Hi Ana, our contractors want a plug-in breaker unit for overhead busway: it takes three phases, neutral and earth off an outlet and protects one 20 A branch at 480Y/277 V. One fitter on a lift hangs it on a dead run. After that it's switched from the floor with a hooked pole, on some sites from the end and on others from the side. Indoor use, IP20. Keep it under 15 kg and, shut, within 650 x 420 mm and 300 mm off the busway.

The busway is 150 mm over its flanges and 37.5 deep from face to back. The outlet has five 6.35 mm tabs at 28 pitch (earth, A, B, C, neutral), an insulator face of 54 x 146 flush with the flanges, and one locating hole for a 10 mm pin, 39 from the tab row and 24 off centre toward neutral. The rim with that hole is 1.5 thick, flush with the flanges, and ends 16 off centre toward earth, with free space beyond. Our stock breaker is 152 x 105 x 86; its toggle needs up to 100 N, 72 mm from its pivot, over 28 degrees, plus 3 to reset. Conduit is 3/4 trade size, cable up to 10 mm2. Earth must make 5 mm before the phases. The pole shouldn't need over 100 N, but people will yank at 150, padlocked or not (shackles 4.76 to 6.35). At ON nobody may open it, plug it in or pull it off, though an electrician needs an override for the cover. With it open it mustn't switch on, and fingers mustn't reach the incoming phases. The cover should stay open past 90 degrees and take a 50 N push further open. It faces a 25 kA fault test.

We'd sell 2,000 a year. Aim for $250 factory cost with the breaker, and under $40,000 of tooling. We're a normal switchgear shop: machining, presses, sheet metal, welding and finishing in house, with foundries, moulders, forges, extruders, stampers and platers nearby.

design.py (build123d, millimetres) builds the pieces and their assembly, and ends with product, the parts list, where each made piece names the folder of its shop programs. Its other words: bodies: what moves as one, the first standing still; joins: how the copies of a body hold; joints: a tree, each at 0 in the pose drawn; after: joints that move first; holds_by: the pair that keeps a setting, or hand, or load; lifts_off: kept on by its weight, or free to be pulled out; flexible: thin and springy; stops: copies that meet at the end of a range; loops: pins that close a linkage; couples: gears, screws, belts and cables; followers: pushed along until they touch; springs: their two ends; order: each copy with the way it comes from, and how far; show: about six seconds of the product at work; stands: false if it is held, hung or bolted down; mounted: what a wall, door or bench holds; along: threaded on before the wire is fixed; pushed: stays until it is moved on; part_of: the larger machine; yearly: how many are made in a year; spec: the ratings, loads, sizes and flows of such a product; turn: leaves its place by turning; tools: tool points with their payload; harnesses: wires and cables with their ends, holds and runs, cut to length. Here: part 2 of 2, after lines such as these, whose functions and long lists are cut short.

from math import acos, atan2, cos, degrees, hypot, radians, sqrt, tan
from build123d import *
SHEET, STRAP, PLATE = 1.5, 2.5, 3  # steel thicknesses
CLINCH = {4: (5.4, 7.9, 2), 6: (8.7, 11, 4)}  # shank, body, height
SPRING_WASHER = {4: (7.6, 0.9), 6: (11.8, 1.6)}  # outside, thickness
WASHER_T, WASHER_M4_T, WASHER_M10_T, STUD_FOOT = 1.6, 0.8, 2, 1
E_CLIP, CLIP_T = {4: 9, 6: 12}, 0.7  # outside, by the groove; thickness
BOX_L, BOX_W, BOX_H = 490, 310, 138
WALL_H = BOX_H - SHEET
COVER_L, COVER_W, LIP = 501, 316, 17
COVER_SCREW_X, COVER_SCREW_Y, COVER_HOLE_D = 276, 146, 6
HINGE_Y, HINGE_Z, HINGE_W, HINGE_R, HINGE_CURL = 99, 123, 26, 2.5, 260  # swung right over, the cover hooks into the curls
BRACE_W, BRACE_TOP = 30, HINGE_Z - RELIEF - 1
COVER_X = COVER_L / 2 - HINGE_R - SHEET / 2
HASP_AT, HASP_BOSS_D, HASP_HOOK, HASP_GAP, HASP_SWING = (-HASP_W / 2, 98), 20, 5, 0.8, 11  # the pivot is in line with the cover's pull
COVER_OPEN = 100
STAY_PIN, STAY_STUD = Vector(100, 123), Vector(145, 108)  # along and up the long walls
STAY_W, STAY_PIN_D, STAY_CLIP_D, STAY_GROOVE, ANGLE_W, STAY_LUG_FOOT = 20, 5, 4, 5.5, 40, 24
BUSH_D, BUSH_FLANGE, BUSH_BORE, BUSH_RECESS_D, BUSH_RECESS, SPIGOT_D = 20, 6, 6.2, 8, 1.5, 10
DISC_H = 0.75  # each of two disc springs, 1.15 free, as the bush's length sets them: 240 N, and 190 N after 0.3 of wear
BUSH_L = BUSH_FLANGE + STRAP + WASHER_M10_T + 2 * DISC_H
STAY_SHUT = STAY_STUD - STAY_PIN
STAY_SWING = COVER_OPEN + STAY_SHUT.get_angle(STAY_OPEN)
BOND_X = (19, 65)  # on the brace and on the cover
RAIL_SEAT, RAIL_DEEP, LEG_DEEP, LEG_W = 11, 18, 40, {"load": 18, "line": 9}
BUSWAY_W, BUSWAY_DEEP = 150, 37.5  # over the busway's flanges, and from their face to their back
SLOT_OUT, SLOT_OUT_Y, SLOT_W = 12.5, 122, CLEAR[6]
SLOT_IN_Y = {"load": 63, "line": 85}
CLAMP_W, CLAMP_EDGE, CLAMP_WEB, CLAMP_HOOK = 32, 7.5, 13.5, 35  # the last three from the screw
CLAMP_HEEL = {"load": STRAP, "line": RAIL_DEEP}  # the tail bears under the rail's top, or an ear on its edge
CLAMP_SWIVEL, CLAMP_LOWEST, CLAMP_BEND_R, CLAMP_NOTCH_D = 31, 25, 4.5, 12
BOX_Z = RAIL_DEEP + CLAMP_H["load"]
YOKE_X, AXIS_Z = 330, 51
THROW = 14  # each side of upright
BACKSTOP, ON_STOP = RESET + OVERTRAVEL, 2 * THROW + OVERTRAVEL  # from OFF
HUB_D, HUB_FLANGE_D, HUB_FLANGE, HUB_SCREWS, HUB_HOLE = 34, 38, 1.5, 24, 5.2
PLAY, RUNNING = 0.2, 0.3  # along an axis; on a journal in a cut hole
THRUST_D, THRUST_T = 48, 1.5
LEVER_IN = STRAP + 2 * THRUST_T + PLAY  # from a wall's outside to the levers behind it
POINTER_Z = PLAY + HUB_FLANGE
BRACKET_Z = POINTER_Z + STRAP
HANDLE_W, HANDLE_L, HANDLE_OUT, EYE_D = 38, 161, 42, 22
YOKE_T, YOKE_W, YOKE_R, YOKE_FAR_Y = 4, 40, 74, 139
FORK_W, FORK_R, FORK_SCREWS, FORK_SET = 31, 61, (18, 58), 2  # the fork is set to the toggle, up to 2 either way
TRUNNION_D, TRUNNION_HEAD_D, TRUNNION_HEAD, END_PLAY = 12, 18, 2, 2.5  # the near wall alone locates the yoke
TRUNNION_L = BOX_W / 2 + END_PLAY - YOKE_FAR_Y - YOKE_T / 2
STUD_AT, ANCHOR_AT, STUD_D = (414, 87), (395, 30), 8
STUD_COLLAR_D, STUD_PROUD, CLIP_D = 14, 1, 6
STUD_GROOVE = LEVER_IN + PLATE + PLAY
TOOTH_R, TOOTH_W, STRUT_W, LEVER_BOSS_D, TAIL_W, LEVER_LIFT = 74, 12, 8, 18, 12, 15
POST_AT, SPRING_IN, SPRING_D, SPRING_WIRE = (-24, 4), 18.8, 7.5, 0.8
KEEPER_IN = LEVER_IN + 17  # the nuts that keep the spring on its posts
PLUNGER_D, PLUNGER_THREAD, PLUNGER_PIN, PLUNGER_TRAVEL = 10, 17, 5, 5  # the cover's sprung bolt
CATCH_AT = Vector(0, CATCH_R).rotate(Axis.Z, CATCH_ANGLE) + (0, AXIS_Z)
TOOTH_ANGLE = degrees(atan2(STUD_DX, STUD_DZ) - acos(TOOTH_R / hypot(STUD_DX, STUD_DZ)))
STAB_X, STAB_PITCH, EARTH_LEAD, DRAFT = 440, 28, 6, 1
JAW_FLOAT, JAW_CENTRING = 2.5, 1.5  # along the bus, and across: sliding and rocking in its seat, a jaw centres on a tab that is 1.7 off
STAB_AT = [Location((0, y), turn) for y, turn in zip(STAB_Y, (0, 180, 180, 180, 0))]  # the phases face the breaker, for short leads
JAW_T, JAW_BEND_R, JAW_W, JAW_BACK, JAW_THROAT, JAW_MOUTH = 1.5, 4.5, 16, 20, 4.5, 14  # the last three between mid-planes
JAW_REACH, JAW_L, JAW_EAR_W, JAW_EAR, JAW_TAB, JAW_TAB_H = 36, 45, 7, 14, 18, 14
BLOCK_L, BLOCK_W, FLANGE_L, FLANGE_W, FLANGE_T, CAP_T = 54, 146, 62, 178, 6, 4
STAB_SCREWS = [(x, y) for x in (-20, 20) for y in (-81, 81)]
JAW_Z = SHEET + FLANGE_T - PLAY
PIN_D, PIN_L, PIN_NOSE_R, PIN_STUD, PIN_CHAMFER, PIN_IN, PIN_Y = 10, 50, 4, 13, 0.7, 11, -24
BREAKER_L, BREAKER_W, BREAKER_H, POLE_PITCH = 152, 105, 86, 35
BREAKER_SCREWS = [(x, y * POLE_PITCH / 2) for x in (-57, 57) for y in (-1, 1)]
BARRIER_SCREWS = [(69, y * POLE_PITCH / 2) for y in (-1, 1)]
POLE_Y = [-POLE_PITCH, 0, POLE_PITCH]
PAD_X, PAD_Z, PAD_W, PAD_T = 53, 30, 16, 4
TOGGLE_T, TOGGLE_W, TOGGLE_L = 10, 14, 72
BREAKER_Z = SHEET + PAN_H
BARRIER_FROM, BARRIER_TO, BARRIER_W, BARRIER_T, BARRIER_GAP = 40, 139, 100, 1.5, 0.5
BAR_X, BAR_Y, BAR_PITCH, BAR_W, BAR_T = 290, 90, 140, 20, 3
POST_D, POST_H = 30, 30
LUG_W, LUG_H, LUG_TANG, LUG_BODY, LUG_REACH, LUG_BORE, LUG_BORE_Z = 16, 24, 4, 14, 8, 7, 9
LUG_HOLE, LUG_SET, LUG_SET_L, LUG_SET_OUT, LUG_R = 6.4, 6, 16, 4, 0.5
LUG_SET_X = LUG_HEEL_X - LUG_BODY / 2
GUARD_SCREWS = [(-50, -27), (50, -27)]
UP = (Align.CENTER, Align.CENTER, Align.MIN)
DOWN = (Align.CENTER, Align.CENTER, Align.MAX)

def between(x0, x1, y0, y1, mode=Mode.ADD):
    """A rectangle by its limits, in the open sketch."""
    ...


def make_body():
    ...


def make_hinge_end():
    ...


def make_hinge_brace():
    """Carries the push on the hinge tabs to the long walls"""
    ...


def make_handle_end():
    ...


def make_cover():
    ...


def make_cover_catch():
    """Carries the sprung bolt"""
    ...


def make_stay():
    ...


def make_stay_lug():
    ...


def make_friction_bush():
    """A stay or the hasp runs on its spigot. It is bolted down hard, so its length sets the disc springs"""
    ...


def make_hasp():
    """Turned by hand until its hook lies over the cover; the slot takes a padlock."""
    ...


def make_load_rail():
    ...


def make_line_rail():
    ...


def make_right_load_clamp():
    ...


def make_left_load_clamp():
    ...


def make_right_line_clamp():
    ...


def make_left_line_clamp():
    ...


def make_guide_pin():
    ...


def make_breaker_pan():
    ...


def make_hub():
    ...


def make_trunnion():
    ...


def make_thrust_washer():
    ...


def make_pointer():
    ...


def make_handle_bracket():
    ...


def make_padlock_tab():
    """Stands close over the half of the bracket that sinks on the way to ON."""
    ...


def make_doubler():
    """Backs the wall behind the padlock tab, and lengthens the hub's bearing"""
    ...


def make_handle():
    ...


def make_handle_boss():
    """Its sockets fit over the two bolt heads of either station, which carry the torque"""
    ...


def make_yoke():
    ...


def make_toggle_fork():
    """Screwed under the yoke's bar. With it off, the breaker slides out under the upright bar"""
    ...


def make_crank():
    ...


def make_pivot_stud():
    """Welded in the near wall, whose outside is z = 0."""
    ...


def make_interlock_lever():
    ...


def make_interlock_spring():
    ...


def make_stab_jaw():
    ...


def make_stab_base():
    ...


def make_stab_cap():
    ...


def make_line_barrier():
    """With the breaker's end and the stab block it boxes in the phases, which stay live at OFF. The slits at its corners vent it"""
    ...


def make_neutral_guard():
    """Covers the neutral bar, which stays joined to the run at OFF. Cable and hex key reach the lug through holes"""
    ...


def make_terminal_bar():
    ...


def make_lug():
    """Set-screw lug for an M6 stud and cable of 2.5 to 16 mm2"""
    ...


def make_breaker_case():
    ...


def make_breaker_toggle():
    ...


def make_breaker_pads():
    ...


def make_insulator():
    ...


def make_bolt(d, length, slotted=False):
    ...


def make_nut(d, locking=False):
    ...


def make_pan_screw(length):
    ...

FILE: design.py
def make_set_screw():
    with BuildPart() as screw:
        Cylinder(LUG_SET / 2, LUG_SET_L, align=DOWN)
        chamfer(screw.edges().sort_by(Axis.Z)[0], 1)
        with BuildSketch():
            RegularPolygon(3 / 2, 6, major_radius=False)
        extrude(amount=-3.5, mode=Mode.SUBTRACT)
    return screw.part


def make_clinch_nut(d):
    shank, body, height = CLINCH[d]
    with BuildPart() as nut:
        Cylinder(body / 2, height, align=UP)
        Cylinder(shank / 2, 0.9, align=DOWN)
        Hole(d / 2)
    return nut.part


def make_washer(bore, outside, t):
    with BuildPart() as washer:
        Cylinder(outside / 2, t, align=UP)
        Hole(bore / 2)
    return washer.part


def make_spring_washer(d):
    outside, t = SPRING_WASHER[d]
    with BuildPart() as washer:
        Cylinder(outside / 2, t, align=UP)
        Hole((d + 0.1) / 2)
        with Locations(Location((outside / 2, 0, t / 2), (30, 0, 0))):
            Box(d, 0.4, 4 * t, mode=Mode.SUBTRACT)
    return washer.part


def make_disc_spring():  # drawn compressed
    with BuildPart() as disc:
        with BuildSketch(Plane.XZ):
            Polygon((20 / 2, 0), (20 / 2, 0.5), (10.2 / 2, DISC_H), (10.2 / 2, DISC_H - 0.5), align=None)
        revolve()
    return disc.part


def make_weld_stud(length):
    with BuildPart() as stud:
        Cylinder(7.5 / 2, STUD_FOOT, align=UP)
        Cylinder(6 / 2, length, align=UP)
    return stud.part


def make_stay_pin():
    with BuildPart() as pin:
        Cylinder(8 / 2, 1.6, align=UP)
        Cylinder(STAY_PIN_D / 2, 8, align=DOWN)
        with Locations((0, 0, -STAY_GROOVE - CLIP_T - 0.05)):
            add(make_washer(STAY_CLIP_D, 8, CLIP_T + 0.05), mode=Mode.SUBTRACT)
    return pin.part


def make_plunger_body():
    with BuildPart() as body:
        Cylinder(PLUNGER_D / 2, PLUNGER_THREAD, align=DOWN)
        with BuildSketch():
            RegularPolygon(13 / 2, 6, major_radius=False)
        extrude(amount=6)
        Hole(PLUNGER_PIN / 2 + 0.03)
    return body.part


def make_plunger_bolt():
    with BuildPart() as bolt:
        with Locations((0, 0, 6.3)):  # knob
            Cone(13 / 2, 22 / 2, 20, align=UP)
        fillet(bolt.edges().sort_by(Axis.Z)[-1], 2)
        Cylinder(PLUNGER_PIN / 2, 2 * (PLUNGER_THREAD + PLUNGER_TRAVEL))
        chamfer(bolt.edges().sort_by(Axis.Z)[0], 0.4)
    return bolt.part


def make_e_clip(d):
    with BuildPart() as clip:
        with BuildSketch():
            Circle(E_CLIP[d] / 2)
            Circle(d / 2, mode=Mode.SUBTRACT)
            between(0, d + 1, -0.43 * d, 0.43 * d, Mode.SUBTRACT)
        extrude(amount=CLIP_T)
    return clip.part


# Places

BOX = Pos(0, 0, BOX_Z)
FLIP = Rot(180, 0, 0)
NEAR, FAR, OUT = Rot(90, 0, 0), Rot(-90, 0, 0), Rot(0, 0, 90) * Rot(90, 0, 0)  # z out of each wall
HANDLE_END = BOX * Pos(BOX_L, 0, 0) * Rot(0, 0, 180)
SIDE_STATION = BOX * Pos(YOKE_X, -BOX_W / 2, AXIS_Z) * NEAR * Rot(0, 0, THROW)
END_STATION = BOX * Pos(BOX_L, 0, AXIS_Z) * OUT * Rot(0, 0, THROW)
STATIONS = [SIDE_STATION, END_STATION]
TRUNNION = BOX * Pos(YOKE_X, BOX_W / 2 + END_PLAY, AXIS_Z) * FAR
HASP = BOX * Pos(BOX_L, *HASP_AT) * OUT
CATCH = BOX * Pos(BOX_L - LEVER_IN - PLUNGER_TRAVEL - PLUNGER_THREAD, CATCH_AT.X, CATCH_AT.Y) * OUT
TOGGLE = BOX * Pos(YOKE_X, 0, AXIS_Z) * Rot(0, -THROW, 0)
FORK_TOPS = [TOGGLE * Pos(0, y, YOKE_R + YOKE_T) for y in FORK_SCREWS]
INSIDE = [(SHEET - BOX_W / 2, Rot(0, 0, 180) * NEAR), (BOX_W / 2 - SHEET, NEAR)]  # the long walls' inner faces, z into the box
STAY_STUDS = [BOX * Pos(STAY_STUD.X, y, STAY_STUD.Y) * face for y, face in INSIDE]
STAY_TOPS = [at * Pos(0, 0, BUSH_FLANGE + STRAP) for at in STAY_STUDS]
STAY_PINS = [BOX * Pos(STAY_PIN.X, y, STAY_PIN.Y) * face * Pos(0, 0, BUSH_FLANGE) for y, face in INSIDE]
RUBBED = [*STAY_TOPS, HASP * Pos(0, 0, STRAP)]  # the faces that the disc springs press on
STAY_WAY = [STAY_SHUT.X, 0, STAY_SHUT.Y]
STAYS = [Plane((at * Pos(0, 0, STRAP / 2)).position, STAY_WAY, (0, -1, 0)).location for at in STAY_PINS]
BONDS = [BOX * Pos(BOND_X[0], 0, BRACE_TOP), BOX * Pos(BOND_X[1], 0, WALL_H) * FLIP]
STUD = BOX * Pos(STUD_AT[0], -BOX_W / 2, STUD_AT[1]) * NEAR
ANCHOR = BOX * Pos(ANCHOR_AT[0], -BOX_W / 2, ANCHOR_AT[1]) * NEAR
LEVER = STUD * Rot(0, 0, -TOOTH_ANGLE - LEVER_LIFT)
POST = LEVER * Pos(*POST_AT)
SPRING_WAY = POST.position - ANCHOR.position
SPRING_L = SPRING_WAY.length - 5  # between the two M5 shanks
SPRING = Plane((ANCHOR * Pos(0, 0, -SPRING_IN)).position, z_dir=SPRING_WAY).location * Pos(0, 0, 5 / 2)
BREAKER = BOX * Pos(YOKE_X, 0, BREAKER_Z)
STABS = BOX * Pos(STAB_X, 0, SHEET)
JAWS = [BOX * Pos(STAB_X, 0, JAW_Z - EARTH_LEAD * (at is STAB_AT[-1])) * at for at in STAB_AT]
NEUTRAL_BAR, EARTH_BAR = BOX * Pos(BAR_X, -BAR_Y, SHEET + POST_H), BOX * Pos(BAR_X, BAR_Y, SHEET)
GUARD = BOX * Pos(BAR_X, -BAR_Y, SHEET)
BAR_HOLES = [BAR_X - BAR_PITCH / 2, BAR_X + BAR_PITCH / 2]
LOAD, LINE = ([NEUTRAL_BAR * Pos(s * BAR_PITCH / 2, 0, BAR_T), *[BREAKER * Pos(s * PAD_X, y, PAD_Z) for y in POLE_Y],
               EARTH_BAR * Pos(s * BAR_PITCH / 2, 0, BAR_T)] for s in (-1, 1))
# Each clamp is screwed up against its rail's edge: end, place in the slot, depth, swivel
CLAMP_POSES = [("load", SLOT_IN_Y["load"], RAIL_SEAT, CLAMP_SWIVEL), ("load", -SLOT_OUT_Y, RAIL_DEEP, CLAMP_SWIVEL),
               ("line", SLOT_OUT_Y, RAIL_DEEP, 0), ("line", -SLOT_OUT_Y, RAIL_DEEP, 0)]
CLAMP_SCREWS = [(BOX if end == "load" else HANDLE_END) * Pos(-SLOT_OUT, y, 0) * Rot(0, 0, -swivel) for end, y, _, swivel in CLAMP_POSES]
CLAMPS = [at * Pos(0, 0, -depth) for at, (_, _, depth, _) in zip(CLAMP_SCREWS, CLAMP_POSES)]

if __name__ == "__main__":
    jaw, bar, lug = make_stab_jaw(), make_terminal_bar(), make_lug()
    hub, pointer, bracket, insulator = make_hub(), make_pointer(), make_handle_bracket(), make_insulator()
    bolt_m5, bolt_m6, nut_m5, nut_m6 = make_bolt(5, 25), make_bolt(6, 12), make_nut(5, locking=True), make_nut(6, locking=True)
    clinch_m4, spring_washer, spring_washer_m4 = make_clinch_nut(4), make_spring_washer(6), make_spring_washer(4)
    large_washer, disc_spring, lock_m4 = make_washer(6.4, 18, WASHER_T), make_disc_spring(), SPRING_WASHER[4][1]
    washer_m4, washer_m6, thrust_washer, bush = make_washer(4.3, 9, WASHER_M4_T), make_washer(6.4, 12, WASHER_T), make_thrust_washer(), make_friction_bush()
    assembly = Compound(children=[
        BOX * make_body(),  # Body-1
        BOX * make_hinge_end(),  # Hinge end-1
        BOX * Pos(0, 0, BRACE_TOP) * make_hinge_brace(),  # Hinge brace-1
        HANDLE_END * make_handle_end(),  # Handle end-1
        BOX * make_load_rail(),  # Load rail-1
        HANDLE_END * make_line_rail(),  # Line rail-1
        BOX * Pos(YOKE_X, 0, SHEET) * make_breaker_pan(),  # Breaker pan-1
        SIDE_STATION * make_padlock_tab(),  # Padlock tab-1
        BOX * Pos(YOKE_X, SHEET + STRAP - BOX_W / 2, AXIS_Z) * NEAR * make_doubler(),  # Doubler-1
        STUD * make_pivot_stud(),  # Pivot stud-1
        BOX * Pos(COVER_X, 0, BOX_H) * make_cover(),  # Cover-1
        CATCH * make_cover_catch(),  # Cover catch-1
        CATCH * FLIP * make_plunger_body(),  # Plunger body-1
        CATCH * FLIP * make_plunger_bolt(),  # Plunger bolt-1
        CATCH * Pos(0, 0, STRAP) * make_nut(PLUNGER_D),  # Plunger nut-1
        BOX * Pos(BOX_L, 0, WALL_H) * OUT * make_hasp(),  # Hasp-1
        *[BOX * Pos(COVER_SCREW_X, s * COVER_SCREW_Y, WALL_H - SHEET) * FLIP * clinch_m4 for s in (-1, 1)],  # Clinch nut M4
        *[STABS * Pos(x, y, -SHEET) * FLIP * clinch_m4 for x, y in STAB_SCREWS],  # Clinch nut M4
        *[BREAKER * Pos(x, y, -STRAP) * FLIP * clinch_m4 for x, y in BREAKER_SCREWS],  # Clinch nut M4
        *[BOX * Pos(x, BAR_Y, 0) * FLIP * make_clinch_nut(6) for x in BAR_HOLES],  # Clinch nut M6
        CLAMPS[0] * make_right_load_clamp(),  # Right load clamp-1
        CLAMPS[1] * make_left_load_clamp(),  # Left load clamp-1
        CLAMPS[2] * make_right_line_clamp(),  # Right line clamp-1
        CLAMPS[3] * make_left_line_clamp(),  # Left line clamp-1
        *[at * large_washer for at in CLAMP_SCREWS],  # Clamp washer
        *[at * Pos(0, 0, WASHER_T) * spring_washer for at in CLAMP_SCREWS],  # Clamp lock washer
        *[at * Pos(0, 0, 2 * WASHER_T) * make_bolt(6, 35, slotted=True) for at in CLAMP_SCREWS],  # Clamp screw
        BOX * Pos(BOX_L - PIN_IN, PIN_Y, -STRAP) * make_guide_pin(),  # Guide pin-1
        BOX * Pos(BOX_L - PIN_IN, PIN_Y, SHEET) * nut_m6,  # Nut M6-1
        STABS * make_stab_base(),  # Stab base-1
        *[at * jaw for at in JAWS],  # Stab jaw
        STABS * Pos(0, 0, FLANGE_T) * make_stab_cap(),  # Stab cap-1
        *[STABS * Pos(x, y, FLANGE_T + CAP_T) * washer_m4 for x, y in STAB_SCREWS],  # Washer M4
        *[STABS * Pos(x, y, FLANGE_T + CAP_T + WASHER_M4_T) * spring_washer_m4 for x, y in STAB_SCREWS],  # Spring washer M4
        *[STABS * Pos(x, y, FLANGE_T + CAP_T + WASHER_M4_T + lock_m4) * make_pan_screw(16) for x, y in STAB_SCREWS],  # Stab screw
        BREAKER * make_breaker_case(),  # Breaker case-1
        BREAKER * make_breaker_pads(),  # Breaker pads-1
        TOGGLE * make_breaker_toggle(),  # Breaker toggle-1
        *[BREAKER * Pos(x, y, PAD_Z) * spring_washer_m4 for x, y in BREAKER_SCREWS],  # Spring washer M4
        *[BREAKER * Pos(x, y, PAD_Z + lock_m4) * make_pan_screw(40) for x, y in BREAKER_SCREWS],  # Breaker screw
        BREAKER * Pos(0, 0, BREAKER_H) * make_line_barrier(),  # Line barrier-1
        *[BREAKER * Pos(x, y, BREAKER_H + BARRIER_T) * make_pan_screw(10) for x, y in BARRIER_SCREWS],  # Barrier screw
        *[BOX * Pos(x, -BAR_Y, SHEET) * insulator for x in BAR_HOLES],  # Insulator
        *[at * bar for at in (NEUTRAL_BAR, EARTH_BAR)],  # Terminal bar
        *[at * lug for at in LOAD],  # Lug
        *[at * Pos(LUG_SET_X, 0, LUG_H + LUG_SET_OUT) * make_set_screw() for at in LOAD],  # Set screw
        *[at * Pos(0, 0, LUG_TANG) * washer_m6 for at in LOAD],  # Washer M6
        *[at * Pos(0, 0, LUG_TANG + WASHER_T) * spring_washer for at in LOAD],  # Spring washer
        *[at * Pos(0, 0, LUG_TANG + 2 * WASHER_T) * make_bolt(6, 20) for at in LOAD],  # Lug screw
        *[at * spring_washer for at in LINE],  # Spring washer
        *[at * Pos(0, 0, WASHER_T) * bolt_m6 for at in LINE],  # Terminal screw
        *[BOX * Pos(x, -BAR_Y, 0) * FLIP * spring_washer for x in BAR_HOLES],  # Spring washer
        *[BOX * Pos(x, -BAR_Y, -WASHER_T) * FLIP * make_bolt(6, 10) for x in BAR_HOLES],  # Insulator screw
        SIDE_STATION * make_yoke(),  # Yoke-1
        TOGGLE * make_toggle_fork(),  # Toggle fork-1
        *[at * Pos(0, 0, -YOKE_T - STRAP) * FLIP * clinch_m4 for at in FORK_TOPS],  # Clinch nut M4
        *[at * washer_m4 for at in FORK_TOPS],  # Washer M4
        *[at * Pos(0, 0, WASHER_M4_T) * spring_washer_m4 for at in FORK_TOPS],  # Spring washer M4
        *[at * Pos(0, 0, WASHER_M4_T + lock_m4) * make_bolt(4, 12) for at in FORK_TOPS],  # Fork screw
        END_STATION * make_crank(),  # Crank-1
        *[at * Pos(0, 0, -LEVER_IN) * thrust_washer for at in STATIONS],  # Thrust washer
        END_STATION * Pos(0, 0, THRUST_T - LEVER_IN) * thrust_washer,  # Thrust washer-3
        *[at * Pos(0, 0, PLAY) * hub for at in STATIONS],  # Hub
        *[at * Pos(0, 0, POINTER_Z) * pointer for at in STATIONS],  # Pointer
        *[at * bracket for at in STATIONS],  # Handle bracket
        *[at * Pos(s * HUB_SCREWS / 2, 0, BRACKET_Z + PLATE) * bolt_m5 for at in STATIONS for s in (-1, 1)],  # Hub screw
        TRUNNION * make_trunnion(),  # Trunnion-1
        TRUNNION * Pos(0, 0, TRUNNION_HEAD) * make_bolt(6, 35),  # Trunnion bolt-1
        TRUNNION * Pos(0, 0, -TRUNNION_L - YOKE_T) * FLIP * nut_m6,  # Nut M6-2
        END_STATION * make_handle(),  # Handle-1
        END_STATION * make_handle_boss(),  # Handle boss-1
        END_STATION * Pos(0, 0, HANDLE_OUT) * spring_washer,  # Spring washer-13
        END_STATION * Pos(0, 0, HANDLE_OUT + WASHER_T) * make_bolt(6, 50),  # Handle screw-1
        LEVER * Pos(0, 0, -LEVER_IN - PLATE) * make_interlock_lever(),  # Interlock lever-1
        STUD * Pos(0, 0, -STUD_GROOVE - CLIP_T) * Rot(0, 0, -90) * make_e_clip(CLIP_D),  # E-clip-1
        POST * Pos(0, 0, -LEVER_IN) * bolt_m5,  # Spring post-1
        *[POST * Pos(0, 0, -z) * FLIP * nut_m5 for z in (LEVER_IN + PLATE, KEEPER_IN)],  # Nut M5
        ANCHOR * make_bolt(5, 30),  # Anchor bolt-1
        *[ANCHOR * Pos(0, 0, -z) * FLIP * nut_m5 for z in (SHEET, KEEPER_IN)],  # Nut M5
        SPRING * make_interlock_spring(),  # Interlock spring-1
        *[at * Pos(s * HUB_SCREWS / 2, 0, -LEVER_IN - t) * FLIP * nut_m5 for at, t in zip(STATIONS, (YOKE_T, PLATE)) for s in (-1, 1)],  # Nut M5
        *[at * make_weld_stud(25) for at in STAY_STUDS],  # Stay stud
        *[at * FLIP * bush for at in STAY_STUDS],  # Friction bush
        *[at * make_stay() for at in STAYS],  # Stay
        *[at * make_washer(10.5, 20, WASHER_M10_T) for at in RUBBED],  # Friction washer
        *[at * Pos(0, 0, WASHER_M10_T + DISC_H) * side * disc_spring for at in RUBBED for side in (FLIP, Pos())],  # Disc spring
        *[at * Pos(0, 0, BUSH_L) * large_washer for at in STAY_STUDS],  # Stay washer
        *[at * Pos(0, 0, BUSH_L + WASHER_T) * nut_m6 for at in STAY_STUDS],  # Nut M6
        *[at * Pos(0, 0, STRAP + RUNNING) * make_stay_lug() for at in STAY_PINS],  # Stay lug
        *[at * Pos(0, 0, STAY_GROOVE - PLAY) * make_stay_pin() for at in STAY_PINS],  # Stay pin
        *[at * Pos(0, 0, -PLAY - CLIP_T) * Rot(0, 0, -90) * make_e_clip(STAY_CLIP_D) for at in STAY_PINS],  # Stay clip
        HASP * Pos(0, 0, BUSH_L) * bush,  # Friction bush-3
        HASP * Pos(0, 0, BUSH_L) * washer_m6,  # Washer M6-6
        HASP * Pos(0, 0, BUSH_L + WASHER_T) * make_bolt(6, 25),  # Hasp bolt-1
        HASP * Pos(0, 0, -STRAP) * FLIP * nut_m6,  # Nut M6-5
        *[at * make_weld_stud(12) for at in BONDS],  # Earth stud
        *[at * make_washer(8.4, 16, WASHER_T) for at in BONDS],  # Seat washer
        *[at * Pos(0, 0, WASHER_T) * washer_m6 for at in BONDS],  # Washer M6
        *[at * Pos(0, 0, 2 * WASHER_T) * spring_washer for at in BONDS],  # Spring washer
        *[at * Pos(0, 0, 3 * WASHER_T) * make_nut(6) for at in BONDS],  # Earth nut
        GUARD * make_neutral_guard(),  # Neutral guard-1
        *[GUARD * Pos(x, y, -SHEET) * FLIP * clinch_m4 for x, y in GUARD_SCREWS],  # Clinch nut M4
        *[GUARD * Pos(x, y, BARRIER_T) * make_pan_screw(10) for x, y in GUARD_SCREWS],  # Barrier screw
    ])


def xyz(place, *offset):
    return list((place * Pos(*offset)).position if offset else place.position)


def copies(name, *numbers):
    return [f"{name}-{n}" for n in numbers]


def put(names, way, travel=BOX_H + BOX_Z):
    return {"put": names, "from": way, "travel": travel}


def lowered(names, *moves):
    """Lowered into the box, then moved home; the moves are listed from its place outward."""
    return {"put": names, "path": [*moves, [0, 0, BOX_H + BOX_Z]]}


def opened(step, bond=None):
    """A step done with the cover swung open; here it is lifted aside, with so many pieces of its bond"""
    return {**step, "aside": {copy: [0, 0, BOX_L] for copy in [*COVER, "Plunger bolt-1", *COVER_BOND[:bond]]}}


def made(name, material, finish, **more):
    return {name: {"folder": name.lower().replace(" ", "_"), "material": material, "finish": finish, **more}}


def tapped(d, pitch, places, top, bottom):
    return [{"male": False, "d": d, "pitch": pitch, "from": [x, y, top], "to": [x, y, bottom]} for x, y in places]


GREY, ZINC, YELLOW = "#8e9496 paint", "zinc steel", "#9c8a3c chromate"
DC01, S235, S355, C45 = "steel DC01", "mild steel S235", "structural steel S355", "steel C45"
MCCB, PLUNGER = "moulded-case breaker 3-pole 20 A 480 V 25 kA", "index plunger M10x1, pin 5, travel 5, no rest position"
ABOVE, BELOW, FRONT, BACK, LEFT, RIGHT = [0, 0, 1], [0, 0, -1], [0, -1, 0], [0, 1, 0], [-1, 0, 0], [1, 0, 0]
CLAMP_COPIES = [f"{hand} {end} clamp-1" for end in ("load", "line") for hand in ("Right", "Left")]
COVER_WELDED = ["Cover catch-1", "Stay lug-1", "Stay lug-2", "Earth stud-2"]
COVER_BOND = ["Washer M6-8", "Spring washer-15", "Earth nut-2"]
COVER = ["Cover-1", *COVER_WELDED, "Plunger body-1", "Plunger nut-1", "Seat washer-2"]
FORK_FIXINGS = [copies("Washer M4", 5, 6), copies("Spring washer M4", 9, 10), copies("Fork screw", 1, 2)]
RAILS = {"load": "Load rail-1", "line": "Line rail-1"}
GRIP_Y = BUSWAY_W / 2 + CLAMP_WEB + PLATE / 2 + CLAMP_BEND_R  # where the screws stand on the busway
HINGE = xyz(BOX, -HINGE_R, 0, HINGE_Z)
AMPS = 20
# net, colour, amps, terminal, free length, and the ring's turn toward its jaw
LEADS = [("N", "grey", AMPS, "Terminal bar-1", 110, 0), ("L3", "yellow", AMPS, "Breaker pads-1", 47, 10), ("L2", "orange", AMPS, "Breaker pads-1", 47, 0),
         ("L1", "brown", AMPS, "Breaker pads-1", 47, -10), ("PE", "green-yellow", 0, "Terminal bar-2", 120, 0)]

product = {
    "name": "Busway plug-in breaker unit",
    "yearly": 2000,
    "pieces": {
        **made("Body", DC01, GREY), **made("Hinge end", DC01, GREY), **made("Hinge brace", DC01, GREY), **made("Handle end", DC01, GREY),
        **made("Load rail", DC01, GREY), **made("Line rail", DC01, GREY), **made("Breaker pan", DC01, GREY), **made("Padlock tab", S235, GREY),
        **made("Pivot stud", S235, GREY), **made("Cover", DC01, GREY), **made("Cover catch", S235, GREY),
        **made("Hasp", S235, YELLOW), **made("Handle", S355, YELLOW), **made("Handle boss", S235, YELLOW),
        **made("Doubler", S235, GREY), **made("Stay lug", DC01, GREY), **made("Stay", DC01, ZINC), **made("Friction bush", "brass C360", "brass"),
        **made("Right load clamp", C45, ZINC), **made("Left load clamp", C45, ZINC),
        **made("Right line clamp", C45, ZINC), **made("Left line clamp", C45, ZINC),
        **made("Guide pin", "free-cutting steel 11SMnPb30", ZINC),
        **made("Yoke", S355, ZINC), **made("Toggle fork", S235, ZINC), **made("Crank", S355, ZINC), **made("Interlock lever", S235, YELLOW),
        **made("Pointer", S355, ZINC), **made("Handle bracket", S355, ZINC),
        **made("Hub", "brass C360", "brass", threads=tapped(6, 1, [(0, 0)], HUB_FLANGE, -LEVER_IN - PLAY)), **made("Trunnion", "brass C360", "brass"),
        **made("Thrust washer", "acetal (POM)", "white plastic"),
        **made("Interlock spring", "stainless steel 304", "stainless steel"),
        **made("Stab base", "BMC", "black plastic"), **made("Stab cap", "BMC", "black plastic"),
        # the jaws are of C17410 strip, bought mill-hardened: a beryllium copper of 50 % IACS that needs no ageing after forming
        **made("Stab jaw", "beryllium copper", "silver"), **made("Terminal bar", "copper ETP", "tin"),
        **made("Lug", "aluminium 6061-T6", "tin"), **made("Line barrier", "PC V0", "clear"), **made("Neutral guard", "PC V0", "clear"),
        "Breaker case": {"bought": MCCB, "material": "BMC", "finish": "dark grey plastic", "grams": 1900,
                         "threads": tapped(4, 0.7, BARRIER_SCREWS, BREAKER_H, BREAKER_H - 12)},
        "Breaker pads": {"bought": MCCB, "material": "silver-plated copper", "finish": "silver", "grams": 50,
                         "threads": tapped(6, 1, [(x, y) for x in (-PAD_X, PAD_X) for y in POLE_Y], PAD_Z, PAD_Z - PAD_T)},
        "Breaker toggle": {"bought": MCCB, "material": "BMC", "finish": "black plastic", "grams": 20},
        "Insulator": {"bought": "busbar insulator 30 high M6", "material": "BMC with brass inserts", "finish": "red plastic", "grams": 33.4,
                      "threads": tapped(6, 1, [(0, 0)], POST_H, 0.65 * POST_H) + tapped(6, 1, [(0, 0)], 0, 0.35 * POST_H)},
        "Clamp screw": {"bought": "slotted hexagon head screw M6 x 35", "material": "steel", "finish": YELLOW, "grams": 10,
                        "threads": [{"male": True, "d": 6, "pitch": 1, "from": [0, 0, 0], "to": [0, 0, -35]}]},
        **{name: {"bought": "large or penny washer ISO7093 M6, 18 x 1.6, zinc steel", "material": "mild steel", "finish": finish, "grams": 2.8}
           for name, finish in (("Clamp washer", YELLOW), ("Stay washer", ZINC))},
        **{name: {"bought": f"weld stud M6 x {length}, ISO 13918 PT, steel 4.8, copper plated", "material": S235, "finish": "copper plated steel", "grams": grams,
                  "threads": [{"male": True, "d": 6, "pitch": 1, "from": [0, 0, 2], "to": [0, 0, length]}]}
           for name, length, grams in (("Stay stud", 25, 4.6), ("Earth stud", 12, 2.3))},
        "Disc spring": {"bought": "disc spring DIN 2093 C, 20 x 10.2 x 0.5, 254 N", "material": "spring steel 51CrV4", "finish": "phosphated, dark grey",
                        "grams": 0.9, "flexible": True},
        "Plunger body": {"bought": PLUNGER, "material": "zinc steel", "finish": ZINC, "grams": 10,
                         "threads": [{"male": True, "d": PLUNGER_D, "pitch": 1, "from": [0, 0, -1], "to": [0, 0, -PLUNGER_THREAD]}]},
        "Plunger bolt": {"bought": PLUNGER, "material": "steel pin, blackened, with a pa6 knob", "finish": "black", "grams": 10},
        "Stay pin": {"bought": "grooved clevis pin 5 x 8, for an E-clip", "material": "free-cutting steel", "finish": ZINC, "grams": 1.8},
        "Spring washer M4": {"bought": "spring lock washer M4, DIN 127 B, 4.1 x 7.6 x 0.9", "material": "zinc steel", "finish": ZINC, "grams": 0.2},
        **{name: {"bought": "spring lock washer M6, DIN 127 B, 6.1 x 11.8 x 1.6", "material": "zinc steel", "finish": finish, "grams": 0.9}
           for name, finish in (("Clamp lock washer", YELLOW), ("Spring washer", ZINC))},
        "Hub screw": {"bought": "ISO4017 M5x25", "finish": YELLOW}, "Anchor bolt": {"bought": "ISO4017 M5x30", "finish": YELLOW},
        "Spring post": {"bought": "ISO4017 M5x25"}, "Trunnion bolt": {"bought": "ISO4017 M6x35"}, "Handle screw": {"bought": "ISO4017 M6x50"},
        "Hasp bolt": {"bought": "ISO4017 M6x25"}, "Washer M4": {"bought": "ISO7089 M4"}, "Washer M6": {"bought": "ISO7089 M6"},
        "Fork screw": {"bought": "ISO4017 M4x12"}, "Seat washer": {"bought": "ISO7089 M8"}, "Friction washer": {"bought": "ISO7089 M10"},
        "Lug screw": {"bought": "ISO4017 M6x20"}, "Terminal screw": {"bought": "ISO4017 M6x12"}, "Insulator screw": {"bought": "ISO4017 M6x10"},
        "Stab screw": {"bought": "ISO7045 M4x16"}, "Breaker screw": {"bought": "ISO7045 M4x40"}, "Barrier screw": {"bought": "ISO7045 M4x10"},
        "Nut M5": {"bought": "ISO7040 M5"}, "Nut M6": {"bought": "ISO7040 M6"},
        "Earth nut": {"bought": "ISO4032 M6"}, "Plunger nut": {"bought": "ISO4035 M10x1"},
        "Clinch nut M4": {"bought": "CLINCH M4"}, "Clinch nut M6": {"bought": "CLINCH M6"},
        "Set screw": {"bought": "ISO4026 M6x16"}, "Stay clip": {"bought": "DIN6799 4"}, "E-clip": {"bought": "DIN6799 6"},
    },
    "bodies": {
        "box": ["Body-1"],
        "cover": COVER + COVER_BOND + copies("Stay pin", 1, 2) + copies("Stay clip", 1, 2), "cover bolt": ["Plunger bolt-1"],
        "stay 1": ["Stay-1"], "stay 2": ["Stay-2"], "hasp": ["Hasp-1"],
        "handle": ["Handle-1", "Handle boss-1", "Handle screw-1", "Spring washer-13", "Handle bracket-2", "Pointer-2", "Hub-2",
                   "Hub screw-3", "Hub screw-4", "Nut M5-7", "Nut M5-8", "Thrust washer-2", "Crank-1"],
        "yoke": ["Yoke-1", "Handle bracket-1", "Pointer-1", "Hub-1", "Hub screw-1", "Hub screw-2", "Nut M5-5", "Nut M5-6", "Thrust washer-1",
                 "Trunnion-1", "Trunnion bolt-1", "Nut M6-2", "Toggle fork-1", *copies("Clinch nut M4", 11, 12), *sum(FORK_FIXINGS, [])],
        "toggle": ["Breaker toggle-1"],
        "interlock": ["Interlock lever-1", "Spring post-1", "Nut M5-1", "Nut M5-2"],
        **{f"washer {n}": [f"Clamp washer-{n}"] for n in (1, 2, 3, 4)},
        **{f"screw {n}": [f"Clamp screw-{n}", f"Clamp lock washer-{n}"] for n in (1, 2, 3, 4)},
        **{f"clamp {n}": [copy] for n, copy in enumerate(CLAMP_COPIES, 1)},
        **{f"jaw {n}": [f"Stab jaw-{n}"] for n in (1, 2, 3, 4, 5)},
    },
    "joins": [
        # spot welds on the laps, stitch welds along the brace and the feet of pan and ends, a plug weld on the pivot, stud welds, two fillets on the boss
        *[[copy, "Body-1", "weld"] for copy in ("Hinge end-1", "Handle end-1", *RAILS.values(), "Breaker pan-1", "Padlock tab-1", "Doubler-1",
                                                "Pivot stud-1", "Stay stud-1", "Stay stud-2", "Hinge brace-1")],
        *[[copy, "Cover-1", "weld"] for copy in COVER_WELDED],
        ["Hinge brace-1", "Hinge end-1", "weld"], ["Earth stud-1", "Hinge brace-1", "weld"], ["Handle boss-1", "Handle-1", "weld"],
        # a clinch nut has no interference: the press drives the sheet into its undercut
        *[[copy, "Breaker pan-1", "press"] for copy in copies("Clinch nut M4", 7, 8, 9, 10)],
        *[[copy, "Toggle fork-1", "press"] for copy in copies("Clinch nut M4", 11, 12)],
        *[[copy, "Body-1", "press"] for copy in copies("Clinch nut M4", *range(1, 7), 13, 14) + copies("Clinch nut M6", 1, 2)],
    ],
    "joints": [
        {"name": "cover", "type": "hinge", "on": "box", "moves": "cover", "at": HINGE, "axis": FRONT, "range": [0, COVER_OPEN],
         "after": {"hasp": HASP_SWING}, "holds_by": ["Friction washer-1", "Stay-1"]},
        {"name": "defeat", "type": "slide", "on": "cover", "moves": "cover bolt", "at": xyz(CATCH), "axis": LEFT, "range": [0, PLUNGER_TRAVEL],
         "holds_by": ["Plunger bolt-1", "Plunger body-1"]},
        *[{"name": f"stay {n}", "type": "hinge", "on": "cover", "moves": f"stay {n}", "at": xyz(at), "axis": FRONT, "range": [-STAY_SWING, 0]}
          for n, at in enumerate(STAYS, 1)],
        # the range is that in the shut cover's slot; with the cover open only friction holds the hasp
        {"name": "hasp", "type": "hinge", "on": "box", "moves": "hasp", "at": xyz(HASP), "axis": LEFT, "range": [0, HASP_SWING],
         "holds_by": ["Friction washer-3", "Hasp-1"]},
        {"name": "handle", "type": "hinge", "on": "box", "moves": "handle", "at": xyz(END_STATION), "axis": LEFT, "range": [-BACKSTOP, ON_STOP]},
        {"name": "yoke", "type": "hinge", "on": "box", "moves": "yoke", "at": xyz(SIDE_STATION), "axis": BACK, "range": [-BACKSTOP, ON_STOP]},
        {"name": "toggle", "type": "hinge", "on": "box", "moves": "toggle", "at": xyz(BOX, YOKE_X, 0, AXIS_Z), "axis": BACK, "range": [-BACKSTOP, ON_STOP],
         "holds_by": ["Breaker toggle-1", "Breaker case-1"]},
        {"name": "interlock", "type": "hinge", "on": "box", "moves": "interlock", "at": xyz(STUD), "axis": FRONT, "range": [0, LEVER_LIFT]},
        *[joint for n, (at, (end, y, depth, swivel)) in enumerate(zip(CLAMP_SCREWS, CLAMP_POSES), 1) for joint in (
            # turned square, a slack load clamp hangs by its weight; it lifts only until it meets the rail, and stays captive
            {"name": f"spread {n}", "type": "slide", "on": "box", "moves": f"washer {n}", "at": xyz(at), "axis": BACK if at.position.Y > 0 else FRONT,
             "range": [SLOT_IN_Y[end] - abs(y), SLOT_OUT_Y - abs(y)], "after": {f"clamp {n}.turn": swivel},
             "holds_by": [f"Clamp washer-{n}", RAILS[end]], "lifts_off": end == "load"},
            # the turn is what fitting needs; let down clear of the rail, a clamp swivels further
            {"name": f"clamp {n}", "type": "turn-slide", "on": f"washer {n}", "moves": f"clamp {n}", "at": xyz(at), "axis": ABOVE,
             "range": {"slide": [depth - CLAMP_LOWEST, depth - CLAMP_HEEL[end]], "turn": [0, swivel] if swivel else [-5, 5]}},
            # a slack screw rests on its washer and lifts with its clamp, whose thread keeps it captive
            {"name": f"screw {n}", "type": "hinge", "on": f"washer {n}", "moves": f"screw {n}", "at": xyz(at), "axis": ABOVE, "lifts_off": True,
             "range": [360 * (CLAMP_HEEL[end] - depth), 360 * (CLAMP_LOWEST - depth)], "after": {f"clamp {n}.turn": swivel}})],
        # a jaw's freedom across its tab is left as play
        *[{"name": f"float {n}", "type": "slide", "on": "box", "moves": f"jaw {n}", "at": xyz(at), "axis": RIGHT,
           "range": [-JAW_FLOAT / 2, JAW_FLOAT / 2], "holds_by": "load"} for n, at in enumerate(JAWS, 1)],
    ],
    "loops": [{"between": [f"stay {n}", "box"], "at": xyz(at), "axis": FRONT, "type": "slot", "along": STAY_WAY} for n, at in enumerate(STAY_TOPS, 1)],
    "couples": [{"follows": f"clamp {n}.slide", "drive": f"screw {n}", "ratio": -1 / 360, "between": [copy, f"Clamp screw-{n}"]} for n, copy in enumerate(CLAMP_COPIES, 1)],
    "stops": [
        {"joint": "cover", "at": 0, "between": ["Cover-1", "Body-1"]},
        *[{"joint": "cover", "at": COVER_OPEN, "between": [f"Stay-{n}", f"Friction bush-{n}"]} for n in (1, 2)],
        *[{"joint": "hasp", "at": end, "between": ["Hasp-1", "Cover-1"]} for end in (0, HASP_SWING)],
        {"joint": "handle", "at": -BACKSTOP, "between": ["Crank-1", "Body-1"]},
        {"joint": "handle", "at": ON_STOP, "between": ["Crank-1", "Line rail-1"]},
        {"joint": "interlock", "at": LEVER_LIFT, "between": ["Interlock lever-1", "Yoke-1"]},
        *[{"joint": f"spread {n}", "at": limit - abs(y), "between": [f"Clamp screw-{n}", RAILS[end]]}
          for n, (end, y, _, _) in enumerate(CLAMP_POSES, 1) for limit in (SLOT_IN_Y[end], SLOT_OUT_Y)],
    ],
    "followers": [
        {"joint": "yoke", "between": ["Yoke-1", "Crank-1"], "pushed": True},
        {"joint": "toggle", "between": ["Breaker toggle-1", "Toggle fork-1"], "pushed": True},
        {"joint": "interlock", "between": ["Interlock lever-1", "Cover-1"], "toward": 1},
    ],
    "springs": [{"copy": "Interlock spring-1", "from": ["box", xyz(SPRING)], "to": ["interlock", xyz(SPRING, 0, 0, SPRING_L)]}],
    # each lead is welded to its jaw on the bench and threaded through the cap; every ring lies under its washer
    "harnesses": [{"name": f"{net} lead", "after": "Lug-1",
                   "ends": {"jaw": {"on": f"Stab jaw-{n}", "by": "weld", "at": xyz(jaw_at, JAW_TAB - JAW_T / 2, 0, JAW_TAB_H), "out": ABOVE},
                            "ring": {"on": on, "by": "ring M6", "at": xyz(ring_at), "out": xyz(Rot(0, 0, turn), *RIGHT), "row": ABOVE}},
                   "runs": [["jaw", length, "ring"]],
                   "wires": [[net, "jaw.1", "ring.1", f"10 mm2 flex 600 V {colour}", amps]]}
                  for n, ((net, colour, amps, on, length, turn), jaw_at, ring_at) in enumerate(zip(LEADS, JAWS, LINE), 1)]
                 + [{"name": "Cover bond", "after": "Lug-1",
                     "ends": {"box": {"on": "Earth stud-1", "by": "ring M6", "at": xyz(BONDS[0], 0, 0, WASHER_T), "out": BACK, "row": ABOVE},
                              "cover": {"on": "Earth stud-2", "by": "ring M6", "at": xyz(BONDS[1], 0, 0, WASHER_T), "out": BACK, "row": BELOW}},
                     "runs": [{"via": ["box", 140, "cover"], "cover": "clear sleeve"}],
                     "wires": [["PE", "box.1", "cover.1", "4 mm2 flex green-yellow", 0]]}],
    "order": [
        {"put": ["Body-1"]},
        {"group": "pan", "steps": [{"put": ["Breaker pan-1"]}, put(copies("Clinch nut M4", 7, 8, 9, 10), BELOW)]},
        put(["@pan"], ABOVE), put(["Hinge end-1", "Handle end-1"], ABOVE), put(["Hinge brace-1"], ABOVE), put(["Earth stud-1"], ABOVE),
        put(list(RAILS.values()), BELOW),
        put(["Padlock tab-1"], FRONT), lowered(["Doubler-1", "Pivot stud-1", "Stay stud-1"], [0, 10, 0]), lowered(["Stay stud-2"], [0, -10, 0]),
        # the welded box is coated here; threads, bearings and earth faces stay bare
        put(copies("Clinch nut M4", 3, 4, 5, 6, 13, 14) + copies("Clinch nut M6", 1, 2), BELOW), lowered(copies("Clinch nut M4", 1, 2), [0, 0, -5], [-20, 0, 0]),
        put(["Guide pin-1"], BELOW), put(["Nut M6-1", "Seat washer-1"], ABOVE),
        put(["Stab base-1"], ABOVE), put(copies("Stab jaw", 1, 2, 3, 4, 5), ABOVE), put(["Stab cap-1"], ABOVE),
        *[put(copies(name, 1, 2, 3, 4), ABOVE) for name in ("Washer M4", "Spring washer M4", "Stab screw")],
        put(copies("Insulator", 1, 2), ABOVE), put(copies("Spring washer", 11, 12), BELOW), put(copies("Insulator screw", 1, 2), BELOW), put(copies("Terminal bar", 1, 2), ABOVE),
        put(["Breaker case-1", "Breaker pads-1", "Breaker toggle-1"], ABOVE),
        put(copies("Spring washer M4", 5, 6, 7, 8), ABOVE), put(copies("Breaker screw", 1, 2, 3, 4), ABOVE),
        put(copies("Lug", 1, 2, 3, 4, 5), ABOVE), put(copies("Washer M6", 1, 2, 3, 4, 5), ABOVE), put(copies("Spring washer", *range(1, 11)), ABOVE),
        *[put(copies(name, 1, 2, 3, 4, 5), ABOVE) for name in ("Lug screw", "Set screw", "Terminal screw")],
        put(["Neutral guard-1"], ABOVE), put(copies("Barrier screw", 3, 4), ABOVE),
        *[put([copy], ABOVE) for copy in ("Washer M6-7", "Spring washer-14", "Earth nut-1")],
        *[lowered([copy], [0, y, 0]) for n, y in ((1, 28), (2, -28))
          for copy in (f"Friction bush-{n}", f"Stay-{n}", f"Friction washer-{n}", *copies("Disc spring", 2 * n - 1, 2 * n), f"Stay washer-{n}", f"Nut M6-{n + 2}")],
        put(["Yoke-1"], ABOVE), put(["Thrust washer-1"], ABOVE),
        put(["Hub-1"], FRONT), put(["Pointer-1"], FRONT), put(["Handle bracket-1"], FRONT), put(copies("Hub screw", 1, 2), FRONT),
        lowered(copies("Nut M5", 5, 6), [0, 20, 0], [40, 0, 0]),
        put(["Trunnion-1"], BACK), put(["Trunnion bolt-1"], BACK), lowered(["Nut M6-2"], [0, -15, 0], [40, 0, 0]),
        {"group": "fork", "steps": [{"put": ["Toggle fork-1"]}, put(copies("Clinch nut M4", 11, 12), list(-Plane(TOGGLE).z_dir))]},
        lowered(["@fork"], [0, TOGGLE_W, 0], list(YOKE_W * Plane(TOGGLE).x_dir)), *[put(pair, list(Plane(TOGGLE).z_dir)) for pair in FORK_FIXINGS],
        lowered(["Crank-1"], [0, -13, 0]), *[put([copy], ABOVE) for copy in copies("Thrust washer", 2, 3)],
        put(["Hub-2"], RIGHT), put(["Pointer-2"], RIGHT), put(["Handle bracket-2"], RIGHT), put(copies("Hub screw", 3, 4), RIGHT),
        lowered(copies("Nut M5", 7, 8), [-10, 0, 0]),
        {"group": "interlock", "steps": [{"put": ["Interlock lever-1"]}, put(["Spring post-1"], FRONT), put(["Nut M5-1"], BACK)]},
        lowered(["@interlock"], [0, 10, 0]), put(["E-clip-1"], ABOVE),
        put(["Anchor bolt-1"], FRONT), *[lowered([copy], [0, 35, 0]) for copy in ("Nut M5-3", "Interlock spring-1", "Nut M5-2", "Nut M5-4")],
        *[put(copies(name, 1, 2, 3, 4), ABOVE) for name in ("Clamp washer", "Clamp lock washer", "Clamp screw")], put(CLAMP_COPIES, BELOW),
        {"group": "cover", "steps": [{"put": ["Cover-1"]}, *[put([copy], BELOW) for copy in COVER_WELDED], put(["Seat washer-2"], BELOW),
                                     put(["Plunger body-1", "Plunger bolt-1"], LEFT), {"put": ["Plunger nut-1"], "path": [[22, 0, 0], [0, 0, -BOX_H]]}]},
        {"put": ["@cover"], "turn": {"at": HINGE, "axis": FRONT, "angle": 180}, "path": [[1, 0, 0], [0, 0, -LIP], [-BOX_H, 0, 0]]},
        *[opened(lowered([copy], [0, 0, -12], [0, -30, 0]), n) for n, copy in enumerate(COVER_BOND)],
        opened(lowered(["Stay pin-1"], [0, 15, 0])), opened(lowered(["Stay pin-2"], [0, -15, 0])), opened(put(copies("Stay clip", 1, 2), ABOVE)),
        opened(put(["Hasp-1"], RIGHT)),
        *[put([copy], RIGHT) for copy in ("Friction washer-3", "Disc spring-5", "Disc spring-6", "Friction bush-3", "Washer M6-6", "Hasp bolt-1")],
        opened(lowered(["Nut M6-5"], [-12, 0, 0])),
        opened(put(["Line barrier-1"], ABOVE)), opened(put(copies("Barrier screw", 1, 2), ABOVE)),
        {"group": "handle", "steps": [{"put": ["Handle-1"]}, put(["Handle boss-1"], LEFT)]},
        put(["@handle"], RIGHT), put(["Spring washer-13"], RIGHT), put(["Handle screw-1"], RIGHT),
    ],
    "show": [
        {"move": {f"screw {n}": 720 for n in (1, 2, 3, 4)}, "seconds": 0.3},
        {"move": {"clamp 1.turn": CLAMP_SWIVEL, "clamp 2.turn": CLAMP_SWIVEL}, "seconds": 0.4},
        {"move": {f"spread {n}": GRIP_Y - abs(y) for n, (_, y, _, _) in enumerate(CLAMP_POSES, 1)}, "seconds": 0.6},
        {"move": {f"screw {n}": 360 * (CLAMP_HEEL[end] - depth) for n, (end, _, depth, _) in enumerate(CLAMP_POSES, 1)}, "seconds": 0.8},
        {"move": {"hasp": HASP_SWING}, "seconds": 0.3}, {"move": {"cover": COVER_OPEN}, "seconds": 1.1},
        {"move": {"cover": 0}, "seconds": 1.1}, {"move": {"hasp": 0}, "seconds": 0.3},
        {"move": {"handle": ON_STOP}, "seconds": 0.8}, {"move": {"handle": 0}, "seconds": 0.8},
    ],
    "stands": False, "mounted": list(RAILS.values()), "part_of": "busway",

    "spec": {
        # IP20 holds once a conduit fitting closes its hole
        "volts": 480, "amps": AMPS, "hz": 60, "ka": 25, "watts_lost": 10, "ip": 20, "grams": 13500,
        "mates": [["Lug-2", "lug M6"], ["Stab jaw-3", "busway tab 6.35"], *[[rail, "busway flanges 150"] for rail in RAILS.values()], ["Body-1", "conduit hole 28.2"]],
        "swap": {"pull": ABOVE, "grip": "Body-1", "release": "screw 1", "live": False, "tools": True},  # all four screws, at OFF
        "work": [{"drive": "handle", "by": "hand", "out": "toggle", "travel": 2 * THROW, "newtons": 100 * TOGGLE_L}],  # N mm: 100 N on the toggle
        "loads": [{"joint": "handle", "newtons": 150}],
    },
}
